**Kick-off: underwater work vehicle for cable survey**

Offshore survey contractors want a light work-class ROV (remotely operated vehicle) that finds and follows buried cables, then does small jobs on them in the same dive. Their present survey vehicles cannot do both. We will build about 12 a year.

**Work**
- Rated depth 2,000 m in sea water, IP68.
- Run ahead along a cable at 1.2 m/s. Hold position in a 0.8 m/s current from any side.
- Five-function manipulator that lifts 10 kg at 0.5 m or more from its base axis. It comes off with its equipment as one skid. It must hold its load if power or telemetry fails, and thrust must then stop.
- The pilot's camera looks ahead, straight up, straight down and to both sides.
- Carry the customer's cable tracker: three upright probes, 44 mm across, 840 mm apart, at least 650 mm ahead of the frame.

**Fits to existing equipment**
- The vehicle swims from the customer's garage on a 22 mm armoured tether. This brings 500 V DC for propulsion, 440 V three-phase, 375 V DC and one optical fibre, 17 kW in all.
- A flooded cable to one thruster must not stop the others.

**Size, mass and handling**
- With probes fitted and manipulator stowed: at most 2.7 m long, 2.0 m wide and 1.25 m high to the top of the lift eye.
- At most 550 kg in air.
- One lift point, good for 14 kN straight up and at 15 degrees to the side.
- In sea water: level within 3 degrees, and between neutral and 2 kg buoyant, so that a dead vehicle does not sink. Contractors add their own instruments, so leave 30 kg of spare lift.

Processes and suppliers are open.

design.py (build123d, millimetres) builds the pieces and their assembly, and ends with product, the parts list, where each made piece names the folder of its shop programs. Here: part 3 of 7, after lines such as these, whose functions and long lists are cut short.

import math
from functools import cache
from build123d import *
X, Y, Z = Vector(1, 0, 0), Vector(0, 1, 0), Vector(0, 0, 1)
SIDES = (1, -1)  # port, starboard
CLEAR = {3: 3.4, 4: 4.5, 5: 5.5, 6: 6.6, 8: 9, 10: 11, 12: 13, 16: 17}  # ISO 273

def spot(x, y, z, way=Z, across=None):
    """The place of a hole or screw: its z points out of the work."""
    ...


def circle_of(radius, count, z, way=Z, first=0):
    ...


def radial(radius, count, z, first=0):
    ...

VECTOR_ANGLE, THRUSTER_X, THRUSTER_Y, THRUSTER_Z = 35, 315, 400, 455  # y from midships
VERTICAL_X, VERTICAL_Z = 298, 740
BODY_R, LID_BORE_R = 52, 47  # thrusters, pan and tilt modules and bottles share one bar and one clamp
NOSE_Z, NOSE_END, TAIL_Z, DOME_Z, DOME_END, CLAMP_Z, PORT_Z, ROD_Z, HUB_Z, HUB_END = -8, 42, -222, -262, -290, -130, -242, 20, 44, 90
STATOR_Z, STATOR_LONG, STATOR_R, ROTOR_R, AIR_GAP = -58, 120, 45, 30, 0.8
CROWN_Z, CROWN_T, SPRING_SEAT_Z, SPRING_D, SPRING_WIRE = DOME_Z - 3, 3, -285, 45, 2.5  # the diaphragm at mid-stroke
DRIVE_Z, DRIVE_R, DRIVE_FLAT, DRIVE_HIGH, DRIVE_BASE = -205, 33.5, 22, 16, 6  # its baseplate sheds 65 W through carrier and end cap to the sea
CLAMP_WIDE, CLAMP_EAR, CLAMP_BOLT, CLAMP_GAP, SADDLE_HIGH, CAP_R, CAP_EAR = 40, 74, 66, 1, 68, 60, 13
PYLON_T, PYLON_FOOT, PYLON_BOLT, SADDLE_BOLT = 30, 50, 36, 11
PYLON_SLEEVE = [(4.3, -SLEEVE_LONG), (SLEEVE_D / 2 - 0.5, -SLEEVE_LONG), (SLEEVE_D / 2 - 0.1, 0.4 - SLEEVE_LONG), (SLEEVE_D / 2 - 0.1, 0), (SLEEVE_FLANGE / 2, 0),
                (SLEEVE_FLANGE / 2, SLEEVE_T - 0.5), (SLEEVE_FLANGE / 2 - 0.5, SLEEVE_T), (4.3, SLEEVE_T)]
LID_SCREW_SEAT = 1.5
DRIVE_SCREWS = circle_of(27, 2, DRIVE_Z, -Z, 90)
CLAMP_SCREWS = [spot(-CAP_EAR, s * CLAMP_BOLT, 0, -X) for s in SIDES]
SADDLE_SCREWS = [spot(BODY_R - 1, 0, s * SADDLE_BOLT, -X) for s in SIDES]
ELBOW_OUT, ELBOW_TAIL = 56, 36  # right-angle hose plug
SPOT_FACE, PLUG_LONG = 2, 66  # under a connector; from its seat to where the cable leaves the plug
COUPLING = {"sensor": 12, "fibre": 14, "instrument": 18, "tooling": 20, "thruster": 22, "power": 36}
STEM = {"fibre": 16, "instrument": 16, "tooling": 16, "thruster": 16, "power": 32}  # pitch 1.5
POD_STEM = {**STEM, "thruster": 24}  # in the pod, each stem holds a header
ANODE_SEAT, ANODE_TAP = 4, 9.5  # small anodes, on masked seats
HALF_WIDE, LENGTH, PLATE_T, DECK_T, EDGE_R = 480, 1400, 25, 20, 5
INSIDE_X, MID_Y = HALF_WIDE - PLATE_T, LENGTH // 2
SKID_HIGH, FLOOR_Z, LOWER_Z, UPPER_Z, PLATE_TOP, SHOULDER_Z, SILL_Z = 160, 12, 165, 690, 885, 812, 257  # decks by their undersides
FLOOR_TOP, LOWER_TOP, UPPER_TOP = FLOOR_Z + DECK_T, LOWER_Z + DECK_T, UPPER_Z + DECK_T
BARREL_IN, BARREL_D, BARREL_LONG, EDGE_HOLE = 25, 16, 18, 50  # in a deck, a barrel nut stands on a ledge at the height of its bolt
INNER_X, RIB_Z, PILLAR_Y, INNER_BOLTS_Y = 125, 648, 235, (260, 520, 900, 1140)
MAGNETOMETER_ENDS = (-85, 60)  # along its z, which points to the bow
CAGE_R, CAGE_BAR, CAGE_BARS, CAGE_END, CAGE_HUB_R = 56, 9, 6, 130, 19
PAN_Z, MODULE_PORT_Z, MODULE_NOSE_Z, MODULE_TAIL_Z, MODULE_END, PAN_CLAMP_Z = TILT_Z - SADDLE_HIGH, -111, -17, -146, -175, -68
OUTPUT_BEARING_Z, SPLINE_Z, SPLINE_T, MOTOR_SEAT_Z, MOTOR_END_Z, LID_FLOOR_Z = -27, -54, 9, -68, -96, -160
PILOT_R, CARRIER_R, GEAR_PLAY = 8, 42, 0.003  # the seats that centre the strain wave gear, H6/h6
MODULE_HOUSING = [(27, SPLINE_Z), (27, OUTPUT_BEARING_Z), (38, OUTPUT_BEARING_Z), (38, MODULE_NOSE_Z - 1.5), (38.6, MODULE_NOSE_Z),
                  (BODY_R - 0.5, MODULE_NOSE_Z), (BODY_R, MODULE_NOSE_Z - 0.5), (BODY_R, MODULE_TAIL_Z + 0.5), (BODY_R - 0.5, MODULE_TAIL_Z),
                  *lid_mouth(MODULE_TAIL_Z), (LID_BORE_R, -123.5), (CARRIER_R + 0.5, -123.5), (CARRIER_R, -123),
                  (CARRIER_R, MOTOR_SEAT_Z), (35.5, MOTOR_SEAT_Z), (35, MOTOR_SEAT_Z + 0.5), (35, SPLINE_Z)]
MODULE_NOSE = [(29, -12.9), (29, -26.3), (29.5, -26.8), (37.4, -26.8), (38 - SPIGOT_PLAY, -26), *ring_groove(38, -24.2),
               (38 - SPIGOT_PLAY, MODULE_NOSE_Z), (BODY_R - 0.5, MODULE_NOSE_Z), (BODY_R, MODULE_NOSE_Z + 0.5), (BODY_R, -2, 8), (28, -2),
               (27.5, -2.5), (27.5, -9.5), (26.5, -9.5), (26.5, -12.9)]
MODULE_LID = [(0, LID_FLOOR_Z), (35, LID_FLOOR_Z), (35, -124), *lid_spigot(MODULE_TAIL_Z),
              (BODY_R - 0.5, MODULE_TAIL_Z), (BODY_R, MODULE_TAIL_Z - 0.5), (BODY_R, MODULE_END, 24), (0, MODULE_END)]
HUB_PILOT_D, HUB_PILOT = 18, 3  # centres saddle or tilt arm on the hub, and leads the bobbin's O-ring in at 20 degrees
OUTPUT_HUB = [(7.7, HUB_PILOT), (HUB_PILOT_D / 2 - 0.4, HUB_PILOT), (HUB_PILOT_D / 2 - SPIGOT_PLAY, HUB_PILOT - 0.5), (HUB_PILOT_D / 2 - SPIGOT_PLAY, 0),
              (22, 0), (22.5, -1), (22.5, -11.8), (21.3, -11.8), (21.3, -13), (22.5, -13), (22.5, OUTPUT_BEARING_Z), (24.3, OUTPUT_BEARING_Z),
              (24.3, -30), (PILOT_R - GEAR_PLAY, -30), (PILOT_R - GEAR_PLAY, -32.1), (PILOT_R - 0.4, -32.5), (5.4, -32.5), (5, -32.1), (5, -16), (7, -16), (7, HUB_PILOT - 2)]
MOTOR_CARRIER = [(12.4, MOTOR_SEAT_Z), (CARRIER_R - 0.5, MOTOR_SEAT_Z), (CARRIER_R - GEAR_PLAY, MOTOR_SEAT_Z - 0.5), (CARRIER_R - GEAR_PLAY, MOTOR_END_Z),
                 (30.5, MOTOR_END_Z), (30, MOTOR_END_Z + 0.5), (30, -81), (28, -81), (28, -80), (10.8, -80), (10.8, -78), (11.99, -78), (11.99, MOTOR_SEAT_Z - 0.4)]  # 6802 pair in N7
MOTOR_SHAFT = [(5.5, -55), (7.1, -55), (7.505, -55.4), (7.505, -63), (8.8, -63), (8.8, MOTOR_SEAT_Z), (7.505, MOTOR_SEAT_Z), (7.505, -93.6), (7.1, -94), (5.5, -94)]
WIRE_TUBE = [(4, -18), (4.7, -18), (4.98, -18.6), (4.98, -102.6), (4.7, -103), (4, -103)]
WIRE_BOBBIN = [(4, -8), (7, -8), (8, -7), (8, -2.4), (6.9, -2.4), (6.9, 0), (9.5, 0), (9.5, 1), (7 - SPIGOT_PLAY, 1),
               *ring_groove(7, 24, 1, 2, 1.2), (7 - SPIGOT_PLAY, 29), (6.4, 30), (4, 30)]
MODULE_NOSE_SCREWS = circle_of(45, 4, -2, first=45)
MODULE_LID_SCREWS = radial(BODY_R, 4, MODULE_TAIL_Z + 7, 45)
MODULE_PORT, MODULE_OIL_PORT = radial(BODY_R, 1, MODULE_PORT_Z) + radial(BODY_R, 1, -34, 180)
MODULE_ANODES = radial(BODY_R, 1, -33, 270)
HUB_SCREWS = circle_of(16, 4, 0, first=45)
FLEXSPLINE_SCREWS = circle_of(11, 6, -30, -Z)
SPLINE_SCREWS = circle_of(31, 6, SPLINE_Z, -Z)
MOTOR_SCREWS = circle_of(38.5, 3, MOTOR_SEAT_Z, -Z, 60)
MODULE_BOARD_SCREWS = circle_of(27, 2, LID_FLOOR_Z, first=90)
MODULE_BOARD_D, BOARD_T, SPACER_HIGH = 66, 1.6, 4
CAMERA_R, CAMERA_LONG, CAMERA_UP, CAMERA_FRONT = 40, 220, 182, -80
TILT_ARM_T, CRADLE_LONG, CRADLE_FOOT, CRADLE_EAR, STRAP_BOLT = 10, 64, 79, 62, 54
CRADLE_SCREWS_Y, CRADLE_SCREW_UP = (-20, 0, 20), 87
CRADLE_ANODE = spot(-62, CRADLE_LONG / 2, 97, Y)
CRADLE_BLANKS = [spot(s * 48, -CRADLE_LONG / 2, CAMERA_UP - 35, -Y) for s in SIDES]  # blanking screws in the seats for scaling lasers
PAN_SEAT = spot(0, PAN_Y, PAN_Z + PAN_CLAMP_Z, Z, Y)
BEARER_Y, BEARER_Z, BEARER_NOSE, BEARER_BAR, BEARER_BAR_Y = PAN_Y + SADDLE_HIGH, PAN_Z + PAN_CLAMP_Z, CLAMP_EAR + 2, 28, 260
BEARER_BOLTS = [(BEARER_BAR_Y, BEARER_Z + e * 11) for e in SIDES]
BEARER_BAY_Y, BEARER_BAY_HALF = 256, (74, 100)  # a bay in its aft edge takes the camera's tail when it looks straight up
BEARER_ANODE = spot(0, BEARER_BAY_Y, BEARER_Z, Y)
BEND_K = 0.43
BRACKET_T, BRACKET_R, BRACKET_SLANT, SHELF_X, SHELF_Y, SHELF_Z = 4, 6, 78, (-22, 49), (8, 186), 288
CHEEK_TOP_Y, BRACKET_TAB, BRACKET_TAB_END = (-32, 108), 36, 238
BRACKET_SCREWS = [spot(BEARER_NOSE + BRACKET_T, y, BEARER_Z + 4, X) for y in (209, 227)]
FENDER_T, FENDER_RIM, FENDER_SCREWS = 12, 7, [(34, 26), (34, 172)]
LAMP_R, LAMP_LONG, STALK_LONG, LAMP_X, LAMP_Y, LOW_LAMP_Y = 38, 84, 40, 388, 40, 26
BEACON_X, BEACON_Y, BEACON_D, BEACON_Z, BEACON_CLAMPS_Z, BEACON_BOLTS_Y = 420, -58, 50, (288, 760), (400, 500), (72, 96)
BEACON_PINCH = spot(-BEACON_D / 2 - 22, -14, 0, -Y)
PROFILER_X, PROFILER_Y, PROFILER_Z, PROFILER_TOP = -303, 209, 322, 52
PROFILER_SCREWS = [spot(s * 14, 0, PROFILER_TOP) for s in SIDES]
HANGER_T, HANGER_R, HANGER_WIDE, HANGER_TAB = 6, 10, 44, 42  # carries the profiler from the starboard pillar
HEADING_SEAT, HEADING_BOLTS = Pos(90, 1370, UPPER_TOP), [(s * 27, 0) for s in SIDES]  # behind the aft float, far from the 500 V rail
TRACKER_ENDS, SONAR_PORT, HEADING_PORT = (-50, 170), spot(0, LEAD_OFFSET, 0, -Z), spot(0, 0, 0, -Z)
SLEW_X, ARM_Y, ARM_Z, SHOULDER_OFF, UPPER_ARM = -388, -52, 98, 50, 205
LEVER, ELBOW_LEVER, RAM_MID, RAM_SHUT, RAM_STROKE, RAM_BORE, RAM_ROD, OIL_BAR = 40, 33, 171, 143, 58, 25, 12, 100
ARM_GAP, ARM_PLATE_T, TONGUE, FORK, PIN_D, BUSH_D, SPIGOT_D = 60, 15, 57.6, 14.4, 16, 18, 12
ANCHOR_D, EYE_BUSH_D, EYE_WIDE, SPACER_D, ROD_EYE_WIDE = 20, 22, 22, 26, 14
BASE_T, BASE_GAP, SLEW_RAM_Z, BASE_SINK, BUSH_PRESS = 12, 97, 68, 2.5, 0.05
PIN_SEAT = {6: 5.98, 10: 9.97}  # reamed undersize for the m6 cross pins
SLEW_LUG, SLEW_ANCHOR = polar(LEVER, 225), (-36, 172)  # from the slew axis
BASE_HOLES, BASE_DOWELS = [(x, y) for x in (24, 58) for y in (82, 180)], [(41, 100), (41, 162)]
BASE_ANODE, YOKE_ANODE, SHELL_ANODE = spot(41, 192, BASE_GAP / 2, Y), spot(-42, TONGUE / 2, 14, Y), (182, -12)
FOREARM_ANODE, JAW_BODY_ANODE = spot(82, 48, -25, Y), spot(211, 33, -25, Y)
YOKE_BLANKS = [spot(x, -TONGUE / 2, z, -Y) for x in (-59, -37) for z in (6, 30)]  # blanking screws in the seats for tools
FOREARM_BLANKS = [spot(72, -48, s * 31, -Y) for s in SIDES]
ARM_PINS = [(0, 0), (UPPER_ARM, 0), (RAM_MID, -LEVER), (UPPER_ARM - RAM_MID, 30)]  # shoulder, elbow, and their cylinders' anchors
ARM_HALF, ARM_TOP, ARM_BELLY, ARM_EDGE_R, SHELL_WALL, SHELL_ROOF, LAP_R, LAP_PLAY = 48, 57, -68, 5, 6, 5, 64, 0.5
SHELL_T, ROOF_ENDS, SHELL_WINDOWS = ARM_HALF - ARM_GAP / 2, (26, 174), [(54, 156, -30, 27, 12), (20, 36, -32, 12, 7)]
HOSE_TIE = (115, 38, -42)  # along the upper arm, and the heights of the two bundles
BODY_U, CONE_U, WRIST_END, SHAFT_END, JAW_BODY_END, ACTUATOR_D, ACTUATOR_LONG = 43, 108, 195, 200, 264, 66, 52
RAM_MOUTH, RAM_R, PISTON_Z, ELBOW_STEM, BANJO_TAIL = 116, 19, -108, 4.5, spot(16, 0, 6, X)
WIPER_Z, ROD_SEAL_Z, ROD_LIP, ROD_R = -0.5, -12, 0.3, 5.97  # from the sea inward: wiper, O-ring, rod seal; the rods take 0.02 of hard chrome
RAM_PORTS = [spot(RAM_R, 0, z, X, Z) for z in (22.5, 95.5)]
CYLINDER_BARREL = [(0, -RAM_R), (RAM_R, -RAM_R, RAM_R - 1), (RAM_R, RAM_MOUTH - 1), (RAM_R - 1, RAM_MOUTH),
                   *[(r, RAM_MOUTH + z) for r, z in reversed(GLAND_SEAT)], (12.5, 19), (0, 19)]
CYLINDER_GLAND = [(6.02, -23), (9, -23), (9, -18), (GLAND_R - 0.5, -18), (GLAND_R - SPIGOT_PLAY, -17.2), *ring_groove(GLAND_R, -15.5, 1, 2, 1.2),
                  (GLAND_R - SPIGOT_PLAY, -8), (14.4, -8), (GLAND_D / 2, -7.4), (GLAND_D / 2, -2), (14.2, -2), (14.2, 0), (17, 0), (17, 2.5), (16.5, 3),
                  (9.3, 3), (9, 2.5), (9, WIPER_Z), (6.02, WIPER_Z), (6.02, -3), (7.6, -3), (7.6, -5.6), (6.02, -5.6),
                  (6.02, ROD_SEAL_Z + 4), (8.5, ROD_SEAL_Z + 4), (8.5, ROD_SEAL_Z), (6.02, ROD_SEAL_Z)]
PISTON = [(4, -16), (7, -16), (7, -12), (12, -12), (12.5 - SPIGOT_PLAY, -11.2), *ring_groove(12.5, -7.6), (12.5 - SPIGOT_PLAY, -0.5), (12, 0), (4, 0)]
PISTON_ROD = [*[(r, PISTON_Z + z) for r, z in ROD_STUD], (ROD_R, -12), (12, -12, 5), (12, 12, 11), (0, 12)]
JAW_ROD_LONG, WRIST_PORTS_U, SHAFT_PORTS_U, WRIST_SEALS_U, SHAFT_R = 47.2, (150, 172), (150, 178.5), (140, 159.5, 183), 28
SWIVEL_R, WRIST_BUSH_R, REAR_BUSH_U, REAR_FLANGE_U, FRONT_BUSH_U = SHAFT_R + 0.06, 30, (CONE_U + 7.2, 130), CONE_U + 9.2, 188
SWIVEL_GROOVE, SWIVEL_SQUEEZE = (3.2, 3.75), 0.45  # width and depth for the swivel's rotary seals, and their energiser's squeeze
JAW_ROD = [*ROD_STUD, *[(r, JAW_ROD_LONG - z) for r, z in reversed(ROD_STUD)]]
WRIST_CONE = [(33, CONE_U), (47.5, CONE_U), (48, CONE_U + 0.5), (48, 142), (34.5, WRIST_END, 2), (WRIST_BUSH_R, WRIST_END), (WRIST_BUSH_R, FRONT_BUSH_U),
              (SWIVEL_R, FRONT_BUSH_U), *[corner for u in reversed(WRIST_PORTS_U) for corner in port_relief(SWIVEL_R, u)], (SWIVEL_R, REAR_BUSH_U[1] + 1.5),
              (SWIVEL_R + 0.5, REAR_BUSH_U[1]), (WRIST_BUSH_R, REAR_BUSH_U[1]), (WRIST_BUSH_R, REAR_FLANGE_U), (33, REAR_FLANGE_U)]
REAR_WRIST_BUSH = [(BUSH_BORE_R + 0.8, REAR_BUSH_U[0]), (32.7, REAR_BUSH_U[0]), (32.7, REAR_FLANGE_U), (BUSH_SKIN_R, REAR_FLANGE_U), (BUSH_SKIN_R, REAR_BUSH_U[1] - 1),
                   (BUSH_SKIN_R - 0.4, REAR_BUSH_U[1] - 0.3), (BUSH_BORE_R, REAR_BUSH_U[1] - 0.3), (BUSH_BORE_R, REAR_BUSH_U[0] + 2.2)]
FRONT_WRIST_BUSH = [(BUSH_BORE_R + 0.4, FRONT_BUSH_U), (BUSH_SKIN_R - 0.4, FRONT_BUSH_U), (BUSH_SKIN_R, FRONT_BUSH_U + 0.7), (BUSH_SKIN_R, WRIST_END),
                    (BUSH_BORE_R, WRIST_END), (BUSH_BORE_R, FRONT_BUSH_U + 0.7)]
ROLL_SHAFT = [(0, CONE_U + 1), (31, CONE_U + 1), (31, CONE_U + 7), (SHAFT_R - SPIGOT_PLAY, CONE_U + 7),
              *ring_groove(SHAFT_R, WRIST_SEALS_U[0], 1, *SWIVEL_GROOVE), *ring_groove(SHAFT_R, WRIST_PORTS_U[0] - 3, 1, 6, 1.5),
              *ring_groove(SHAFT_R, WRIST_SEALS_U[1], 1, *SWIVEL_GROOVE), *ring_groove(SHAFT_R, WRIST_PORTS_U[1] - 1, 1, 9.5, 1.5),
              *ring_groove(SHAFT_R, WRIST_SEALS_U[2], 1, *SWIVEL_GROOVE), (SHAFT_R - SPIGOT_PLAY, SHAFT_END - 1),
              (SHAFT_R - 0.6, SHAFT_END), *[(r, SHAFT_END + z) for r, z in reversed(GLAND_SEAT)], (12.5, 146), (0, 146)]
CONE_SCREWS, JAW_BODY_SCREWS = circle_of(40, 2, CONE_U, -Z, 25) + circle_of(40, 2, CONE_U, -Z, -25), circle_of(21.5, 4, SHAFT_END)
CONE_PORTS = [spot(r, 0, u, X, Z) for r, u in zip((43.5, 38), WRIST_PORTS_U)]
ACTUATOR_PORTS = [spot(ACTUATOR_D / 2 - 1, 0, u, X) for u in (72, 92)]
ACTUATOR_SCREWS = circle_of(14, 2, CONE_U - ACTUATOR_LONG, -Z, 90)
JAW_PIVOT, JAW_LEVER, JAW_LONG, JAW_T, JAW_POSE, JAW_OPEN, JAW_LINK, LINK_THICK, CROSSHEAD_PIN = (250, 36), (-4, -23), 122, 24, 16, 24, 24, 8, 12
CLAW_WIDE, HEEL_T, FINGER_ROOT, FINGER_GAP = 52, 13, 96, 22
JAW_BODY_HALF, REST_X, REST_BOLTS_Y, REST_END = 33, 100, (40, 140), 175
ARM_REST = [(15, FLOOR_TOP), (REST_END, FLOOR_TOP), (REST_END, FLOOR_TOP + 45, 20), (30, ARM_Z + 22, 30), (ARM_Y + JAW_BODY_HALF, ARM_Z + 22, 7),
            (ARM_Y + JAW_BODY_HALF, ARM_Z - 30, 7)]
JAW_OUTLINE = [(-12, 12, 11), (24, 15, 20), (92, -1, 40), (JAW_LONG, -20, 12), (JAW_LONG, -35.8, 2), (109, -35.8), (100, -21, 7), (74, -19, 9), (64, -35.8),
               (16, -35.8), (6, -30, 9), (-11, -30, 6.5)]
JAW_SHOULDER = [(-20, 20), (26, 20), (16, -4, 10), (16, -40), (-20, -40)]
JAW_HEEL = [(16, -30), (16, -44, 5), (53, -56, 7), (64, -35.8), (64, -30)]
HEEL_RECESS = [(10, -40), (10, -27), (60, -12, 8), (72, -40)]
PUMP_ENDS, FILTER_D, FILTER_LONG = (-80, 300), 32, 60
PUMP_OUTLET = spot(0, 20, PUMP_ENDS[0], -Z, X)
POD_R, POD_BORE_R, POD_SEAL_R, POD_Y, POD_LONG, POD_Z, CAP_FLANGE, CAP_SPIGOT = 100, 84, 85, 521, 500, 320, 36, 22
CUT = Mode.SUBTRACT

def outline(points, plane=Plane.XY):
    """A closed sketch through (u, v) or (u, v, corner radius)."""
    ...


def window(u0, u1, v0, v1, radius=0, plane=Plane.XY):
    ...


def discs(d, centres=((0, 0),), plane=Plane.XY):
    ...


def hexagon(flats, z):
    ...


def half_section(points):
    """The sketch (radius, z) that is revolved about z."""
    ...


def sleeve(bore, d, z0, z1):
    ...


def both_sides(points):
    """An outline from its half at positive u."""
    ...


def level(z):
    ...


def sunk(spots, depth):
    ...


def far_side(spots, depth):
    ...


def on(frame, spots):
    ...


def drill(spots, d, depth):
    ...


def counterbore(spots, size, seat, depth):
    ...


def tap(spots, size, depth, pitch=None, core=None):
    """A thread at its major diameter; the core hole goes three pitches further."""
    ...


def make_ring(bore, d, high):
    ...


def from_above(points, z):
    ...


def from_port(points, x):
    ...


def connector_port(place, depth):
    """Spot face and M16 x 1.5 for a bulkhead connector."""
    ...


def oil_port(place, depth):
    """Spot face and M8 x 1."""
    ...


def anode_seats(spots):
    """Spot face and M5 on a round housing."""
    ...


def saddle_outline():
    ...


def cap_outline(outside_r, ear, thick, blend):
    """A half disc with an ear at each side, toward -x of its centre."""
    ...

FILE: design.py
def make_clamp_cap():
    with BuildPart() as p:
        extrude(cap_outline(CAP_R, CLAMP_EAR, CAP_EAR + 1, 6.5), CLAMP_WIDE / 2, both=True)
        extrude(discs(2 * BODY_R), CLAMP_WIDE, both=True, mode=CUT)
        counterbore(sunk(CLAMP_SCREWS, -10), 6, 10, 25)
    return p.part


def pylon(high):
    """Stands on the saddle along x; its foot is bolted to the frame."""
    top = SADDLE_HIGH + high
    neck = CLAMP_WIDE / 2
    with BuildPart() as p:
        extrude(outline([(SADDLE_HIGH, -neck), (top - 22, -PYLON_FOOT, 10), (top, -PYLON_FOOT), (top, PYLON_FOOT), (top - 22, PYLON_FOOT, 10),
                         (SADDLE_HIGH, neck)], Plane.XZ), PYLON_T / 2, both=True)
        if high > 120:
            extrude(outline([(SADDLE_HIGH + 34, -14, 9), (top - 62, -28, 9), (top - 62, 28, 9), (SADDLE_HIGH + 34, 14, 9)], Plane.XZ),
                    PYLON_T, both=True, mode=CUT)
        tap([spot(SADDLE_HIGH, 0, s * SADDLE_BOLT, -X) for s in SIDES], 8, 20)
        tap([spot(top, 0, s * PYLON_BOLT, X) for s in SIDES], 8, 20)
        drill([spot(top - 32, PYLON_T / 2, 0, Y)], 6, PYLON_T)  # for an anode
    return p.part


def make_long_pylon():
    return pylon(UPPER_Z - THRUSTER_Z - SADDLE_HIGH)


def make_short_pylon():
    return pylon(VERTICAL_X - INNER_X - PLATE_T - SADDLE_HIGH)


def make_pylon_sleeve():
    with BuildPart() as p:
        revolve(half_section(PYLON_SLEEVE))
    return p.part


def make_thruster_stator():
    bore, front, back = ROTOR_R + AIR_GAP, STATOR_Z, STATOR_Z - STATOR_LONG
    with BuildPart() as p:
        revolve(sleeve(2 * bore, 2 * STATOR_R - 0.05, back, front))
        revolve(sleeve(2 * bore + 6, 2 * STATOR_R - 8, back - 9, front + 9))  # end turns
    return p.part


def make_thruster_drive():
    with BuildPart() as p:
        extrude(discs(2 * DRIVE_R, plane=level(DRIVE_Z)), -DRIVE_HIGH)
        extrude(window(-DRIVE_FLAT, DRIVE_FLAT, -BODY_R, BODY_R, plane=level(DRIVE_Z)), -DRIVE_HIGH, mode=Mode.INTERSECT)
        counterbore(sunk(DRIVE_SCREWS, -DRIVE_HIGH), 4, DRIVE_HIGH - DRIVE_BASE, DRIVE_HIGH)
    return p.part


def make_diaphragm():
    crown = CROWN_Z - DOME_Z
    with BuildPart() as p:
        revolve(half_section([(0, crown), (28.1, crown, 1.6), (28.1, -9, 2.3), (32.9, -9, 2.3), (32.9, 0.5), (35.5, 0.5), (35.5, -0.35), (38.9, -0.35), (38.9, 4.35),
                              (35.5, 4.35), (35.5, 1.3), (32.1, 1.3), (32.1, -8.2, 1.5), (28.9, -8.2, 1.5), (28.9, crown + 0.8, 2.4), (0, crown + 0.8)]))
    return p.part


def make_fill_plug():
    with BuildPart() as p:
        extrude(discs(8), -8)
        extrude(discs(13), 3)
        extrude(hexagon(4, 3), -4, mode=CUT)
    return p.part


def make_fill_valve():
    with BuildPart() as p:
        extrude(discs(8), -10)
        extrude(hexagon(11, 0), 7)
        revolve(half_section([(0, 7), (5, 7), (5, 13, 1), (0, 13)]))  # its cap
    return p.part


def bulkhead_connector(kind, stems=STEM, long=9):
    with BuildPart() as p:
        extrude(discs(stems[kind] - 2), -long)
        extrude(discs(stems[kind]), -9)
        extrude(hexagon(stems[kind] + 6, 0), 8)
        extrude(discs(COUPLING[kind] - 2), 10)
        extrude(discs(COUPLING[kind], plane=level(10)), 14)
    return p.part


def pod_connector(kind):
    return bulkhead_connector(kind, POD_STEM, CAP_FLANGE + CAP_SPIGOT)


def cable_plug(kind, tail, wall=4):
    r = COUPLING[kind] / 2
    with BuildPart() as p:
        revolve(half_section([(r, 10), (r + wall - 1, 10), (r + wall, 11), (r + wall, 38), (max(r + 1, tail / 2), 42), (tail / 2, PLUG_LONG), (0, PLUG_LONG), (0, 24), (r, 24)]))
    return p.part


def make_hose_elbow():
    with BuildPart() as p:
        revolve(half_section([(9, 10), (12, 10), (13, 11), (13, 20), (16, 23), (16, ELBOW_OUT + 17, 6), (0, ELBOW_OUT + 17), (0, 25), (9, 25)]))
        extrude(discs(30, [(0, ELBOW_OUT)], Plane.YZ), -ELBOW_TAIL)
    return p.part


def make_small_anode():
    with BuildPart() as p:
        revolve(half_section([(2.75, 0), (12.5, 0), (11.5, 11, 2), (5, 11), (5, ANODE_SEAT), (2.75, ANODE_SEAT)]))
    return p.part


def make_anode():
    with BuildPart() as p:
        revolve(half_section([(3.3, 0), (20, 0), (17, 14, 3), (7, 14), (7, 7), (3.3, 7)]))
    return p.part


# ---------------------------------------------------------------- pan and tilt unit
def make_module_housing():
    with BuildPart() as p:
        revolve(half_section(MODULE_HOUSING))
        tap(sunk(MODULE_NOSE_SCREWS, -2 - MODULE_NOSE_Z), 4, 10)
        tap(SPLINE_SCREWS, 3, 8)
        tap(MOTOR_SCREWS, 3, 11)
        counterbore(MODULE_LID_SCREWS, 4, LID_SCREW_SEAT, 6)
        connector_port(MODULE_PORT, 13)
        oil_port(MODULE_OIL_PORT, 27)
        anode_seats(MODULE_ANODES)
    return p.part


def make_module_nose():
    with BuildPart() as p:
        revolve(half_section(MODULE_NOSE))
        counterbore(MODULE_NOSE_SCREWS, 4, 7, -2 - MODULE_NOSE_Z)
    return p.part


def make_module_lid():
    with BuildPart() as p:
        revolve(half_section(MODULE_LID))
        tap(MODULE_LID_SCREWS, 4, 12.5, core=14)
        tap(MODULE_BOARD_SCREWS, 3, 7.5)
    return p.part


def make_output_hub():
    with BuildPart() as p:
        revolve(half_section(OUTPUT_HUB))
        tap(HUB_SCREWS, 5, 11.5)
        tap(FLEXSPLINE_SCREWS, 4, 8.5)
    return p.part


def make_motor_carrier():
    with BuildPart() as p:
        revolve(half_section(MOTOR_CARRIER))
        drill(far_side(MOTOR_SCREWS, 0), CLEAR[3], MOTOR_SEAT_Z - MOTOR_END_Z)
    return p.part


def make_motor_shaft():
    with BuildPart() as p:
        revolve(half_section(MOTOR_SHAFT))
    return p.part


def make_wire_tube():
    with BuildPart() as p:
        revolve(half_section(WIRE_TUBE))
    return p.part


def make_wire_bobbin():
    with BuildPart() as p:
        revolve(half_section(WIRE_BOBBIN))
    return p.part


def make_circular_spline():
    with BuildPart() as p:
        revolve(sleeve(51.4, 69.99, SPLINE_Z - SPLINE_T, SPLINE_Z))
        drill(far_side(SPLINE_SCREWS, 0), CLEAR[3], SPLINE_T)
    return p.part


def make_flexspline():
    with BuildPart() as p:
        revolve(half_section([(PILOT_R, -30), (16, -30), (16, -32), (25.5, -32), (25.5, -63), (24.9, -63), (24.9, -32.6), (16, -32.6), (16, -35),
                              (6, -35), (6, -33), (PILOT_R, -33)]))
        drill(far_side(FLEXSPLINE_SCREWS, 0), CLEAR[4], 5)
    return p.part


def make_retaining_ring():
    with BuildPart() as p:
        revolve(sleeve(42.6, 48.6, 0, 1.1), revolution_arc=345)
    return p.part


def make_encoder_head():
    with BuildPart() as p:
        revolve(sleeve(25, 83, MOTOR_END_Z - 2, MOTOR_END_Z))
        revolve(sleeve(25, 36, MOTOR_END_Z - 5, MOTOR_END_Z))
        drill(sunk(far_side(MOTOR_SCREWS, 0), 28), CLEAR[3], 2)
        drill(circle_of(25, 2, MOTOR_END_Z, first=90), 10, 2)  # motor leads
    return p.part


def make_module_board():
    with BuildPart() as p:
        extrude(discs(MODULE_BOARD_D), BOARD_T)
        drill(circle_of(27, 2, BOARD_T, first=90), 3.2, BOARD_T)
    return p.part


def make_pan_saddle():
    with BuildPart() as p:
        extrude(saddle_outline(), CLAMP_WIDE / 2, both=True)
        extrude(discs(2 * BODY_R), CLAMP_WIDE, both=True, mode=CUT)
        tap(sunk(CLAMP_SCREWS, CAP_EAR + CLAMP_GAP), 6, 13)
        counterbore(on(spot(BODY_R - 4, 0, 0, -X, Z), HUB_SCREWS), 5, 10, 20)
        drill([spot(SADDLE_HIGH, 0, 0, X)], HUB_PILOT_D, 20)
    return p.part


def make_tilt_arm():
    """Lies on the tilt hub; its -x points to the camera."""
    half, top = CRADLE_LONG / 2, CRADLE_SCREW_UP + 8
    with BuildPart() as p:
        extrude(outline([(26, -26, 24), (26, 26, 24), (-top, half, 5), (-top, -half, 5)]), TILT_ARM_T)
        drill(sunk(HUB_SCREWS, -TILT_ARM_T), CLEAR[5], TILT_ARM_T)
        drill(from_above([(-CRADLE_SCREW_UP, y) for y in CRADLE_SCREWS_Y], TILT_ARM_T), CLEAR[5], TILT_ARM_T)
        drill([spot(0, 0, TILT_ARM_T)], 14, TILT_ARM_T)
        drill([spot(0, 0, 0, -Z)], HUB_PILOT_D, HUB_PILOT + 0.5)
    return p.part


def make_camera_cradle():
    shelf = CRADLE_SCREW_UP + 8
    with BuildPart() as p:
        extrude(outline([(MODULE_PORT_Z, CRADLE_FOOT), (40, CRADLE_FOOT, 10), (CRADLE_EAR, 130, 20), (CRADLE_EAR, CAMERA_UP - CLAMP_GAP),
                         (-CRADLE_EAR, CAMERA_UP - CLAMP_GAP), (-CRADLE_EAR, shelf + 25, 20), (MODULE_PORT_Z, shelf)], Plane.XZ), CRADLE_LONG / 2, both=True)
        extrude(discs(2 * CAMERA_R, [(0, CAMERA_UP)], Plane.XZ), CRADLE_LONG, both=True, mode=CUT)
        extrude(window(-46, 34, CRADLE_FOOT + 12, CAMERA_UP - CAMERA_R - 12, 12, Plane.XZ), CRADLE_LONG, both=True, mode=CUT)
        tap([spot(MODULE_PORT_Z, y, CRADLE_SCREW_UP, -X) for y in CRADLE_SCREWS_Y], 5, 12)
        tap(from_above([(s * STRAP_BOLT, 0) for s in SIDES], CAMERA_UP - CLAMP_GAP), 5, 12)
        tap([CRADLE_ANODE, *CRADLE_BLANKS], 5, ANODE_TAP)
    return p.part


def make_camera_strap():
    with BuildPart() as p:
        extrude(cap_outline(CAMERA_R + 4, CRADLE_EAR, 6, 4.5), 12, both=True)
        extrude(discs(2 * CAMERA_R), 12, both=True, mode=CUT)
        drill([spot(-6, s * STRAP_BOLT, 0, -X) for s in SIDES], CLEAR[5], 6)
    return p.part


def make_pan_bearer():
    fore, aft, middle = BEARER_BAR_Y - BEARER_BAR / 2, BEARER_BAR_Y + BEARER_BAR / 2, level(BEARER_Z)
    bay = [(BEARER_BAY_HALF[1], aft), (BEARER_BAY_HALF[0], BEARER_BAY_Y, 20)]
    with BuildPart() as p:
        extrude(outline(both_sides([(BEARER_NOSE, BEARER_Y, 3), (BEARER_NOSE, fore, 7), (INNER_X, fore), (INNER_X, aft), *bay]), middle), CLAMP_WIDE / 2, both=True)
        for s in SIDES:
            extrude(window(s * 14, s * 56, BEARER_Y + 10, BEARER_BAY_Y - 12, 10, middle), CLAMP_WIDE, both=True, mode=CUT)
        tap([spot(s * INNER_X, y, z, X * s) for s in SIDES for y, z in BEARER_BOLTS], 8, 25)
        tap(sunk(on(PAN_SEAT, SADDLE_SCREWS), 17), 8, 20)
        tap(sunk(BRACKET_SCREWS, BRACKET_T), 6, 14)
        tap([BEARER_ANODE], 5, ANODE_TAP)
    return p.part


def bend_allowance(angle, radius, thick):
    return math.radians(angle) * (radius + BEND_K * thick)


def folded(blank, bends, radius, thick, origin):
    """A blank that lies level at origin, bent upward along y. bends: (the x at which it starts in the blank, angle)."""
    panel, start = Pos(origin), -LENGTH
    between = lambda x0, x1: outline(blank) & window(x0, x1, -LENGTH, LENGTH)
    with BuildPart() as p:
        for x, angle in bends:
            extrude(panel * between(start, x), thick)
            start = x + bend_allowance(angle, radius, thick)
            zone, centre = between(x + 0.1, start - 0.1).bounding_box(), panel * Pos(x, 0, thick + radius)
            revolve(panel * window(zone.min.Y, zone.max.Y, 0, thick, plane=Plane.YZ.offset(x)), Axis(centre.position, -Y), angle)
            panel = centre * Rot(0, -angle, 0) * Pos(-start, 0, -thick - radius)
        extrude(panel * between(start, LENGTH), thick)
    return p.part


def lamp_bracket_blank():
    """Blank, bends, radius, thickness and origin."""
    slant, shelf, (fore, aft) = math.radians(BRACKET_SLANT), SHELF_X[1] - SHELF_X[0], CHEEK_TOP_Y
    foot = shelf + bend_allowance(BRACKET_SLANT, BRACKET_R, BRACKET_T)
    knee = foot + (BEARER_NOSE - SHELF_X[1] - BRACKET_R) / math.cos(slant)
    top = knee + BRACKET_TAB
    blank = [(0, SHELF_Y[0], 12), (foot + 12, SHELF_Y[0], 20), (knee - 12, fore, 20), (top, fore, 16), (top, BRACKET_TAB_END, 5), (knee + 9, BRACKET_TAB_END, 5),
             (knee + 9, aft, 5), (knee - 8, aft, 12), (foot + 14, SHELF_Y[1], 20), (0, SHELF_Y[1], 12)]
    return blank, [(shelf, BRACKET_SLANT), (knee, 90 - BRACKET_SLANT)], BRACKET_R, BRACKET_T, (SHELF_X[0], 0, SHELF_Z - BRACKET_T)


def make_lamp_bracket():
    with BuildPart() as p:
        add(folded(*lamp_bracket_blank()))
        drill([spot(0, LOW_LAMP_Y, SHELF_Z)], CLEAR[8], BRACKET_T)
        drill(BRACKET_SCREWS + from_above(FENDER_SCREWS, SHELF_Z), CLEAR[6], BRACKET_T)
    return p.part


def make_bracket_fender():
    top, port = SHELF_Z - BRACKET_T, SHELF_X[1] + BRACKET_R + BRACKET_T
    with BuildPart() as p:
        extrude(window(SHELF_X[0], port + FENDER_RIM, SHELF_Y[0] - FENDER_RIM, SHELF_Y[1] + FENDER_RIM, 18, level(top)), -FENDER_T)
        drill([spot(0, LOW_LAMP_Y, top)], CLEAR[8], FENDER_T)
        drill(from_above(FENDER_SCREWS, top), 6, FENDER_T)
    return p.part

def profiler_hanger_blank():
    """Blank, bends, radius, thickness and origin."""
    reach = -PROFILER_X - INNER_X - PLATE_T - HANGER_R - HANGER_T
    top, fore, aft = reach + bend_allowance(90, HANGER_R, HANGER_T) + HANGER_TAB, BEARER_BAR_Y - HANGER_WIDE / 2, BEARER_BAR_Y + HANGER_WIDE / 2
    blank = [(-30, PROFILER_Y - 25, 20), (30, PROFILER_Y - 25, 20), (reach - 20, fore, 30), (top, fore, 6), (top, aft, 6), (reach - 50, aft, 40), (-30, PROFILER_Y + 20, 20)]
    return blank, [(reach, 90)], HANGER_R, HANGER_T, (PROFILER_X, 0, PROFILER_Z + PROFILER_TOP)


def make_profiler_hanger():
    with BuildPart() as p:
        add(folded(*profiler_hanger_blank()))
        drill(on(Pos(PROFILER_X, PROFILER_Y, PROFILER_Z + HANGER_T), PROFILER_SCREWS), CLEAR[8], HANGER_T)
        drill(from_port(BEARER_BOLTS, -INNER_X - PLATE_T), CLEAR[8], HANGER_T)
    return p.part


def make_hub_penetrator():
    with BuildPart() as p:
        extrude(discs(13.96, plane=level(-14)), 14 + TILT_ARM_T)
        extrude(discs(18, plane=level(TILT_ARM_T)), 12)
    return p.part


# ---------------------------------------------------------------- lamps and instruments
def make_camera():
    with BuildPart() as p:
        revolve(half_section([(0, -8), (28, -8), (28, 0), (CAMERA_R, 0, 3), (CAMERA_R, -24), (CAMERA_R - 1, -25), (CAMERA_R, -26),
                              (CAMERA_R, -CAMERA_LONG, 6), (0, -CAMERA_LONG)]))
    return p.part


def small_housing():
    """Looks along its z, with a tapped boss toward its x."""
    front = LAMP_LONG / 2
    with BuildPart() as p:
        revolve(half_section([(0, front - 8), (28, front - 8), (28, front), (LAMP_R, front, 3), (LAMP_R, front - 24), (LAMP_R - 6, front - 28),
                              (LAMP_R - 6, -front, 10), (0, -front)]))
        extrude(discs(22, plane=Plane.YZ), LAMP_R)
        tap([spot(LAMP_R, 0, 0, X)], 8, 18)
    return p.part


def make_lamp_reflector():
    with BuildPart() as p:
        revolve(sleeve(30, 56, LAMP_LONG / 2 - 8, LAMP_LONG / 2 - 2))
    return p.part


def make_lamp_stalk():
    return make_ring(CLEAR[8], 22, STALK_LONG)


def sensor_sockets(ports):
    for port in ports:
        extrude(discs(COUPLING["sensor"] + 4, plane=Plane(port)), 8)
        extrude(discs(COUPLING["sensor"], plane=Plane(port)), 24)


def nose_instrument(high, *ports):
    with BuildPart() as p:
        revolve(half_section([(0, 0), (36, 0), (36, high, 3), (0, high)]))
        sensor_sockets(ports)
        tap([spot(0, 0, 0, -Z)], 8, 13)
    return p.part


def dome(d, z0, z1, corner):
    with BuildPart() as p:
        revolve(half_section([(0, z0), (d / 2, z0), (d / 2, z1, corner), (0, z1)]))
    return p.part


def make_beacon():
    r, long = BEACON_D / 2, BEACON_Z[1] - BEACON_Z[0]
    with BuildPart() as p:
        revolve(half_section([(0, 0), (r, 0, 4), (r, 28), (r - 1, 29), (r, 30), (r, long - 44), (r + 1.5, long - 42), (r + 1.5, long - 34),
                              (r - 3, long - 34), (r - 3, long - 28), (r - 2, long - 28), (r - 4, long, 10), (0, long)]))
    return p.part


def make_beacon_clamp():
    """About the beacon's axis; its tail lies on the side plate's post."""
    wall, end, r = INSIDE_X - BEACON_X, BEACON_BOLTS_Y[-1] - BEACON_Y + 12, BEACON_D / 2 + 10
    with BuildPart() as p:
        extrude(outline([(-r - 22, -14, 3), (-r, -14, 7), (-r + 12, -r, 14), (wall, -r, 30), (wall, end), (wall - 20, end, 4), (wall - 20, r, 10),
                         (-r + 12, r, 14), (-r, 14, 7), (-r - 22, 14, 3)]), 15, both=True)
        extrude(discs(BEACON_D), 15, both=True, mode=CUT)
        extrude(window(-r - 22, 0, -3.5, 3.5), 15, both=True, mode=CUT)
        drill([BEACON_PINCH], CLEAR[6], 28)
        drill(from_port([(y - BEACON_Y, 0) for y in BEACON_BOLTS_Y], wall), 6, 20)
    return p.part


def make_profiler():
    """It hangs upright, head down."""
    with BuildPart() as p:
        revolve(half_section([(0, -110), (50, -110, 44), (50, -28), (58, -22), (58, -4), (44, 6), (44, PROFILER_TOP, 4), (0, PROFILER_TOP)]))
        tap(PROFILER_SCREWS, 8, 18)
    return p.part


def bottle(z0, z1, *ports):
    """A bought housing that fits the clamp, with a seam at each end cap."""
    seams = [corner for z in (z0 + 18, z1 - 20) for corner in ((BODY_R, z), (BODY_R - 1, z + 1), (BODY_R, z + 2))]
    with BuildPart() as p:
        revolve(half_section([(0, z0), (BODY_R, z0, 6), *seams, (BODY_R, z1, 6), (0, z1)]))
        sensor_sockets(ports)
    return p.part


def make_power_pack():
    with BuildPart() as p:
        add(bottle(*PUMP_ENDS))
        drill([PUMP_OUTLET], 12, 12)
    return p.part


def make_oil_filter():
    with BuildPart() as p:
        extrude(discs(12), -10)
        extrude(hexagon(FILTER_D, 0), 22)
        revolve(half_section([(0, 22), (FILTER_D / 2 - 1, 22), (FILTER_D / 2 - 1, FILTER_LONG, 6), (0, FILTER_LONG)]))
    return p.part


def make_heading_sensor():
    with BuildPart() as p:
        extrude(window(-36, 36, -18, 18, 8), 6)
        revolve(half_section([(0, 0), (16, 0), (16, 110, 4), (0, 110)]))
        drill(from_above(HEADING_BOLTS, 6), CLEAR[6], 6)
        sensor_sockets([HEADING_PORT])
    return p.part


def make_magnetometer_head():
    """The sensing pod in an open guard: two hoops, joined by bars that turn in as spokes at both ends."""
    foot, back = MAGNETOMETER_ENDS[1], MAGNETOMETER_ENDS[1] + 40
    rib = [(0, foot), (CAGE_HUB_R + 8, foot), (CAGE_R + 3, back), (CAGE_R + 3, CAGE_END + 2), (0, CAGE_END + 8), (0, CAGE_END + 2),
           (CAGE_R - 3, CAGE_END - 3), (CAGE_R - 3, back + 2), (CAGE_HUB_R, foot + 2), (0, foot + 2)]
    with BuildPart() as p:
        revolve(half_section([(0, foot), (CAGE_HUB_R + 10, foot), (CAGE_HUB_R + 10, foot + 8), (CAGE_HUB_R, foot + 14),
                              (CAGE_HUB_R, CAGE_END + 16, 8), (0, CAGE_END + 16)]))
        with PolarLocations(0, CAGE_BARS):
            add(extrude(outline(rib, Plane.XZ), 2.5, both=True, mode=Mode.PRIVATE))
        with Locations((0, 0, back), (0, 0, CAGE_END)):
            Torus(CAGE_R, CAGE_BAR / 2, rotation=(0, 0, 180 / CAGE_BARS))
    return p.part


# ---------------------------------------------------------------- arm
def from_aft(points, y):
    return [spot(x, y, z, Y) for x, z in points]


def make_arm_base_plate():
    with BuildPart() as p:
        extrude(outline([(-22, -22, 21), (22, -22, 21), (22, 52, 12), (70, 68, 8), (70, 194, 8), (-56, 194, 20), (-56, 150, 20), (-4, 140, 12), (-4, 90, 20),
                         (-22, 60, 20)]), BASE_T)
        drill(from_above([(0, 0), SLEW_ANCHOR], BASE_T), SPIGOT_D, BASE_T)
        counterbore(from_above(BASE_HOLES, BASE_T), 8, BASE_SINK, BASE_T)
        drill(from_above(BASE_DOWELS, BASE_T), 6, BASE_T)
    return p.part


def make_arm_rest():
    with BuildPart() as p:
        extrude(outline(ARM_REST, Plane.YZ), PLATE_T)
        drill(from_port([(y, FLOOR_TOP + BARREL_IN) for y in REST_BOLTS_Y], PLATE_T), BARREL_D, PLATE_T)
        drill([spot(PLATE_T / 2, y, FLOOR_TOP, -Z) for y in REST_BOLTS_Y], CLEAR[8], 42)
    return p.part


def make_arm_base_block():
    with BuildPart() as p:
        extrude(window(14, 68, 70, 192, 6), BASE_GAP)
        extrude(window(112, 150, 20, BASE_GAP - 20, 10, Plane.YZ), 80, mode=CUT)
        drill(from_above(BASE_HOLES, BASE_GAP), CLEAR[8], BASE_GAP)
        dowels = from_above(BASE_DOWELS, BASE_GAP)
        drill(dowels + far_side(dowels, BASE_GAP), 6, 14)
        tap([BASE_ANODE], 5, ANODE_TAP)
    return p.part


def make_slew_yoke():
    foot = FLOOR_TOP + BASE_T + 1.2 - ARM_Z
    top, back, front, half = foot + BASE_GAP - 2.4, -SHOULDER_OFF - 22, -SHOULDER_OFF + 22, TONGUE / 2
    lug = (SLEW_LUG[0] - SHOULDER_OFF, SLEW_LUG[1])
    with BuildPart() as p:
        extrude(outline([(19, half), (back, half, 24), (back, -half, 8), (19, -half)], level(foot)), top - foot)
        extrude(outline([(-44, -half), (-56, -half, 11), (-70, -41, 10), (-90.5, -41, 12), (-90.5, -15.5, 12), (back, -8, 11), (back, 4)], level(foot)), 46)
        extrude(outline([(front, top + 1), (front, 19, 7), (19, 19, 18), (13, foot, 12), (0, foot), (0, foot - 1), (25, foot - 1), (25, top + 1)], Plane.XZ),
                half, both=True, mode=CUT)
        extrude(window(-16, 25, -FORK / 2, FORK / 2, plane=level(foot)), top - foot, mode=CUT)
        extrude(window(-95, lug[0] + 15, -50, 50, plane=level(SLEW_RAM_Z - ARM_Z)), FORK / 2, both=True, mode=CUT)
        drill([spot(-SHOULDER_OFF, 0, top)], BUSH_D, top - foot)
        drill([spot(*lug, foot, -Z)], PIN_SEAT[10], 46)
        drill(from_aft([(0, 0)], half), BUSH_D, TONGUE)
        drill(from_aft([(0, -LEVER)], half), PIN_SEAT[10], TONGUE)
        tap([YOKE_ANODE], 5, ANODE_TAP)
        tap(YOKE_BLANKS, 4, 11.5)
    return p.part


@cache
def make_outer_arm_shell():
    """Its inner face lies on z = 0."""
    roof, chin = ARM_TOP - SHELL_ROOF, ARM_BELLY + 8
    lap = lambda w: (UPPER_ARM + math.sqrt(LAP_R ** 2 - w ** 2), w)
    inside = [(52, roof, 9), (52, 16, 12), (14, -18, 12), (14, -40, 9), (40, -42, 20), (82, -58, 40), (154, -58, 9), (154, -26, 14), (196, 20, 18), (225, 20, 18),
              (225, -16, 18), (160, -72), (290, -72), (290, 70), (ROOF_ENDS[1], 70), (ROOF_ENDS[1], roof)]  # leaves a pad for each pair of pins
    with BuildPart() as p:
        with BuildSketch() as side:
            with Locations((UPPER_ARM, 0)):
                Circle(LAP_R)
            add(outline([lap(chin), (290, chin), (290, ARM_TOP), lap(ARM_TOP)]), mode=Mode.INTERSECT)
            add(outline([(-22, -48, 16), (38, -52, 40), (80, ARM_BELLY, 60), (150, ARM_BELLY, 100), lap(chin), lap(ARM_TOP), (17, ARM_TOP, 20), (-22, 17, 20)]))
            fillet([v for v in side.vertices() if v.X > UPPER_ARM and abs(v.Y) > LAP_R / 2], 14)
        extrude(amount=SHELL_T)
        fillet(p.edges().group_by(Axis.Z)[-1], ARM_EDGE_R)
        extrude(outline(inside), SHELL_T - SHELL_WALL, mode=CUT)
        extrude(window(*ROOF_ENDS, roof, ARM_TOP), 0.2 - ARM_GAP / 2)
        for sizes in SHELL_WINDOWS:
            extrude(window(*sizes), SHELL_T, mode=CUT)
        drill(from_above(ARM_PINS, SHELL_T), SPIGOT_D, SHELL_T)
        drill(from_above(ARM_PINS, SHELL_T), 20, SHELL_T - ARM_PLATE_T)
        drill(from_above([SHELL_ANODE], SHELL_T), 5, SHELL_T)
    return p.part


def make_inner_arm_shell():
    with BuildPart() as p:
        add(make_outer_arm_shell())
        mirror(about=Plane.XY, mode=Mode.REPLACE)
        drill([spot(HOSE_TIE[0], ARM_TOP - SHELL_ROOF - 4.5, -SHELL_T, -Z)], 7, SHELL_WALL)  # for the upper hoses' tie
    return p.part


def pin_profile(d, between, plate):
    half = [(0, between / 2 + plate - 0.5), (SPIGOT_D / 2 - 0.5, between / 2 + plate - 0.5), (SPIGOT_D / 2 - 0.015, between / 2 + plate - 1),
            (SPIGOT_D / 2 - 0.015, between / 2), (d / 2 - 0.5, between / 2), (d / 2 - 0.03, between / 2 - 0.8)]
    return half + [(r, -z) for r, z in reversed(half)]


def shouldered_pin(d, between, plate):
    end = between / 2 + plate - 0.5
    with BuildPart() as p:
        revolve(half_section(pin_profile(d, between, plate)))
        tap([spot(0, 0, s * end, Z * s) for s in SIDES], 6, 12)
    return p.part


def make_arm_pin():
    return shouldered_pin(PIN_D, ARM_GAP, ARM_PLATE_T)


def make_slew_pin():
    return shouldered_pin(PIN_D, BASE_GAP, BASE_T)


def make_arm_anchor_pin():
    return shouldered_pin(ANCHOR_D, ARM_GAP, ARM_PLATE_T)


def make_slew_anchor_pin():
    return shouldered_pin(ANCHOR_D, BASE_GAP, BASE_T)


def make_eye_spacer():
    return make_ring(ANCHOR_D + 0.2, SPACER_D, (ARM_GAP - EYE_WIDE) / 2 - 0.2)


def make_short_slew_spacer():
    return make_ring(ANCHOR_D + 0.2, SPACER_D, SLEW_RAM_Z - FLOOR_TOP - BASE_T - EYE_WIDE / 2 - 0.2)


def make_long_slew_spacer():
    return make_ring(ANCHOR_D + 0.2, SPACER_D, FLOOR_TOP + BASE_T + BASE_GAP - SLEW_RAM_Z - EYE_WIDE / 2 - 0.2)


def make_flanged_bush():
    with BuildPart() as p:
        revolve(sleeve(PIN_D, BUSH_D + BUSH_PRESS, -16, 0))
        revolve(sleeve(PIN_D, 24, 0, 1))
    return p.part


def make_cylinder_barrel():
    with BuildPart() as p:
        revolve(half_section(CYLINDER_BARREL))
        for s in SIDES:
            extrude(window(-20, 20, s * EYE_WIDE / 2, s * 20, plane=level(SPACER_D / 2 + 1)), -2 * RAM_R, mode=CUT)
        drill(from_aft([(0, 0)], EYE_WIDE / 2), EYE_BUSH_D, EYE_WIDE)
        drill(RAM_PORTS, 11, 1)
        drill(RAM_PORTS, 6, 8)
    return p.part


def make_cylinder_gland():
    with BuildPart() as p:
        revolve(half_section(CYLINDER_GLAND))
        drill(circle_of(12.5, 2, 3), 3, 2.5)  # for a pin spanner
    return p.part


def make_rod_wiper():
    with BuildPart() as p:
        revolve(half_section([(6.5, 0), (9.1, 0), (9.1, 3), (7.8, 3), (7.3, 2.2), (6.2, 3.5), (ROD_R - ROD_LIP / 2, 3.5)]))
    return p.part


def make_rod_seal():
    """Its lips face the oil, at z = 0; they are drawn free."""
    with BuildPart() as p:
        revolve(half_section([(ROD_R - ROD_LIP, 0), (6.5, 0), (7.25, 2), (8, 0), (8.5 + ROD_LIP, 0), (8.5 + ROD_LIP, 1), (8.4, 3.5), (6.1, 3.5), (ROD_R - ROD_LIP, 1)]))
    return p.part


def make_swivel_seal():
    """The glide ring outside, its energiser within."""
    wide, inner, back = SWIVEL_GROOVE[0] - 0.1, SHAFT_R - SWIVEL_GROOVE[1] - SWIVEL_SQUEEZE, SWIVEL_R - 1.6
    with BuildPart() as p:
        revolve(half_section([(SWIVEL_R, 0), (SWIVEL_R, wide), (back, wide), (back, wide - 0.65), (inner, wide - 0.65),
                              (inner, 0.65), (back, 0.65), (back, 0)]))
    return p.part


def make_piston():
    with BuildPart() as p:
        revolve(half_section(PISTON))
    return p.part


def make_piston_rod():
    with BuildPart() as p:
        revolve(half_section(PISTON_ROD))
        for s in SIDES:
            extrude(window(-15, 15, s * ROD_EYE_WIDE / 2, s * 15, plane=level(-13)), 26, mode=CUT)
        drill(from_aft([(0, 0)], ROD_EYE_WIDE / 2), 12, ROD_EYE_WIDE)
    return p.part


def make_forearm():
    along = spot(0, 0, 0, X, Y)
    with BuildPart() as p:
        extrude(window(-ARM_HALF, ARM_HALF, ARM_BELLY, ARM_TOP, ARM_EDGE_R, Plane.YZ.offset(BODY_U)), CONE_U - BODY_U)
        for way, high, start in ((1, ARM_TOP, 76), (-1, ARM_BELLY, 68)):  # it tapers to the wrist cone
            extrude(outline([(start, high), (CONE_U, way * (ARM_HALF + 1)), (CONE_U, high)], Plane.XZ), ARM_HALF, both=True, mode=CUT)
        for s in SIDES:  # the rebates in which the upper arm's ends turn
            cheek = Plane.XZ.offset(s * ARM_HALF)
            extrude(discs(2 * (LAP_R + 1), plane=cheek), SHELL_WALL + LAP_PLAY, both=True, mode=CUT)
            extrude(window(0, BODY_U + 9, ARM_BELLY, 0, plane=cheek), SHELL_WALL + LAP_PLAY, both=True, mode=CUT)
        extrude(outline([(BODY_U + 1, -38), (BODY_U, -38), (BODY_U, -27, 7), (-19, -19, 17), (-13, 48, 12), (BODY_U, 48, 7), (BODY_U, ARM_TOP),
                         (BODY_U + 1, ARM_TOP)], Plane.XZ), TONGUE / 2, both=True)
        extrude(window(-25, 16, -FORK / 2, FORK / 2), 60, both=True, mode=CUT)
        drill(from_aft([(0, 0)], TONGUE / 2), BUSH_D, TONGUE)
        drill(from_aft([(0, ELBOW_LEVER)], TONGUE / 2), PIN_SEAT[10], TONGUE)
        drill([spot(CONE_U, 0, 0, X)], ACTUATOR_D, ACTUATOR_LONG)
        drill(on(along, sunk(ACTUATOR_PORTS, -16)), 13, 18)
        drill(on(along, sunk(ACTUATOR_SCREWS, -40)), 5.8, 40)
        drill(on(along, sunk(CONE_SCREWS, BODY_U - CONE_U)), 5.8, CONE_U - BODY_U)
        tap([FOREARM_ANODE, *FOREARM_BLANKS], 5, ANODE_TAP)
    return p.part


def make_wrist_actuator():
    with BuildPart() as p:
        revolve(half_section([(0, CONE_U - ACTUATOR_LONG), (ACTUATOR_D / 2 - 0.05, CONE_U - ACTUATOR_LONG), (ACTUATOR_D / 2 - 0.05, CONE_U), (10.03, CONE_U),
                              (10.03, CONE_U - 34), (0, CONE_U - 34)]))
        drill(sunk(ACTUATOR_PORTS, -1), 12, 1)
        drill(ACTUATOR_PORTS, 6, 7)
        drill(ACTUATOR_SCREWS, 5, 12)
    return p.part


def make_wrist_vane():
    with BuildPart() as p:
        extrude(discs(20, plane=level(CONE_U - 33.9)), 34.4)
        extrude(window(-9, 9, -3.95, 3.95, plane=level(CONE_U)), 6.5)  # drive tang
    return p.part


def make_wrist_cone():
    with BuildPart() as p:
        revolve(half_section(WRIST_CONE))
        tap(CONE_SCREWS, 5, 17)
        drill(sunk(CONE_PORTS, -6), 12, 6)
        for port in CONE_PORTS:
            drill([port], 6, port.position.X - SHAFT_R + 1)
    return p.part


def make_rear_wrist_bush():
    with BuildPart() as p:
        revolve(half_section(REAR_WRIST_BUSH))
    return p.part


def make_front_wrist_bush():
    with BuildPart() as p:
        revolve(half_section(FRONT_WRIST_BUSH))
    return p.part


def make_roll_shaft():
    with BuildPart() as p:
        revolve(half_section(ROLL_SHAFT))
        extrude(window(-14, 14, -4, 4, 3.5, level(CONE_U + 1)), 6.5, mode=CUT)
        drill([s for u in SHAFT_PORTS_U for s in radial(SHAFT_R, 1, u, 45)], 3, 17)
        tap(JAW_BODY_SCREWS, 5, 8.5)
    return p.part


def make_jaw_rod():
    with BuildPart() as p:
        revolve(half_section(JAW_ROD))
    return p.part


def crosshead_u(opening):
    lever = Vector(*JAW_PIVOT) + Vector(*JAW_LEVER).rotate(Axis.Z, opening)
    return lever.X - math.sqrt(JAW_LINK ** 2 - (lever.Y - CROSSHEAD_PIN) ** 2)


def make_jaw_body():
    back, floor, along = WRIST_END + 1, SHAFT_END + 12, spot(0, 0, 0, X, Y)
    with BuildPart() as p:
        extrude(window(-JAW_BODY_HALF, JAW_BODY_HALF, -50, 50, 12, Plane.YZ.offset(back)), JAW_BODY_END - back)
        extrude(window(floor, JAW_BODY_END, -JAW_T / 2 - 0.2, JAW_T / 2 + 0.2), 50, both=True, mode=CUT)
        for d, deep in ((2 * SHAFT_R, SHAFT_END - back), (35, 7.5), (13, 16)):
            drill([spot(back, 0, 0, -X)], d, deep)
        counterbore(on(along, sunk(JAW_BODY_SCREWS, SHAFT_END - JAW_BODY_END)), 5, JAW_BODY_END - SHAFT_END - 7, JAW_BODY_END - SHAFT_END)
        drill(from_aft([(JAW_PIVOT[0], s * JAW_PIVOT[1]) for s in SIDES], JAW_BODY_HALF), PIN_SEAT[10], 2 * JAW_BODY_HALF)
        drill(from_aft([(crosshead_u(JAW_POSE), s * CROSSHEAD_PIN) for s in SIDES], JAW_BODY_HALF), 7, 2 * JAW_BODY_HALF)  # to drive the link pins in
        tap([JAW_BODY_ANODE], 5, ANODE_TAP)
    return p.part


def make_jaw():
    with BuildPart() as p:
        extrude(outline(JAW_OUTLINE), CLAW_WIDE / 2, both=True)
        for s in SIDES:
            extrude(outline(JAW_SHOULDER, level(s * JAW_T / 2)), s * CLAW_WIDE, mode=CUT)
        extrude(outline(JAW_HEEL, level(CLAW_WIDE / 2)), -HEEL_T)
        extrude(outline(HEEL_RECESS, level(-CLAW_WIDE / 2)), HEEL_T + 1, mode=CUT)
        extrude(window(-45, -9, -LINK_THICK / 2 - 0.2, LINK_THICK / 2 + 0.2, 3.5, Plane.YZ.offset(8)), -25, mode=CUT)
        extrude(window(FINGER_ROOT, JAW_LONG, -40, 10), FINGER_GAP / 2, both=True, mode=CUT)
        drill([spot(0, 0, JAW_T / 2)], 12, JAW_T)
        drill([spot(*JAW_LEVER, JAW_T / 2)], PIN_SEAT[6], JAW_T)
    return p.part
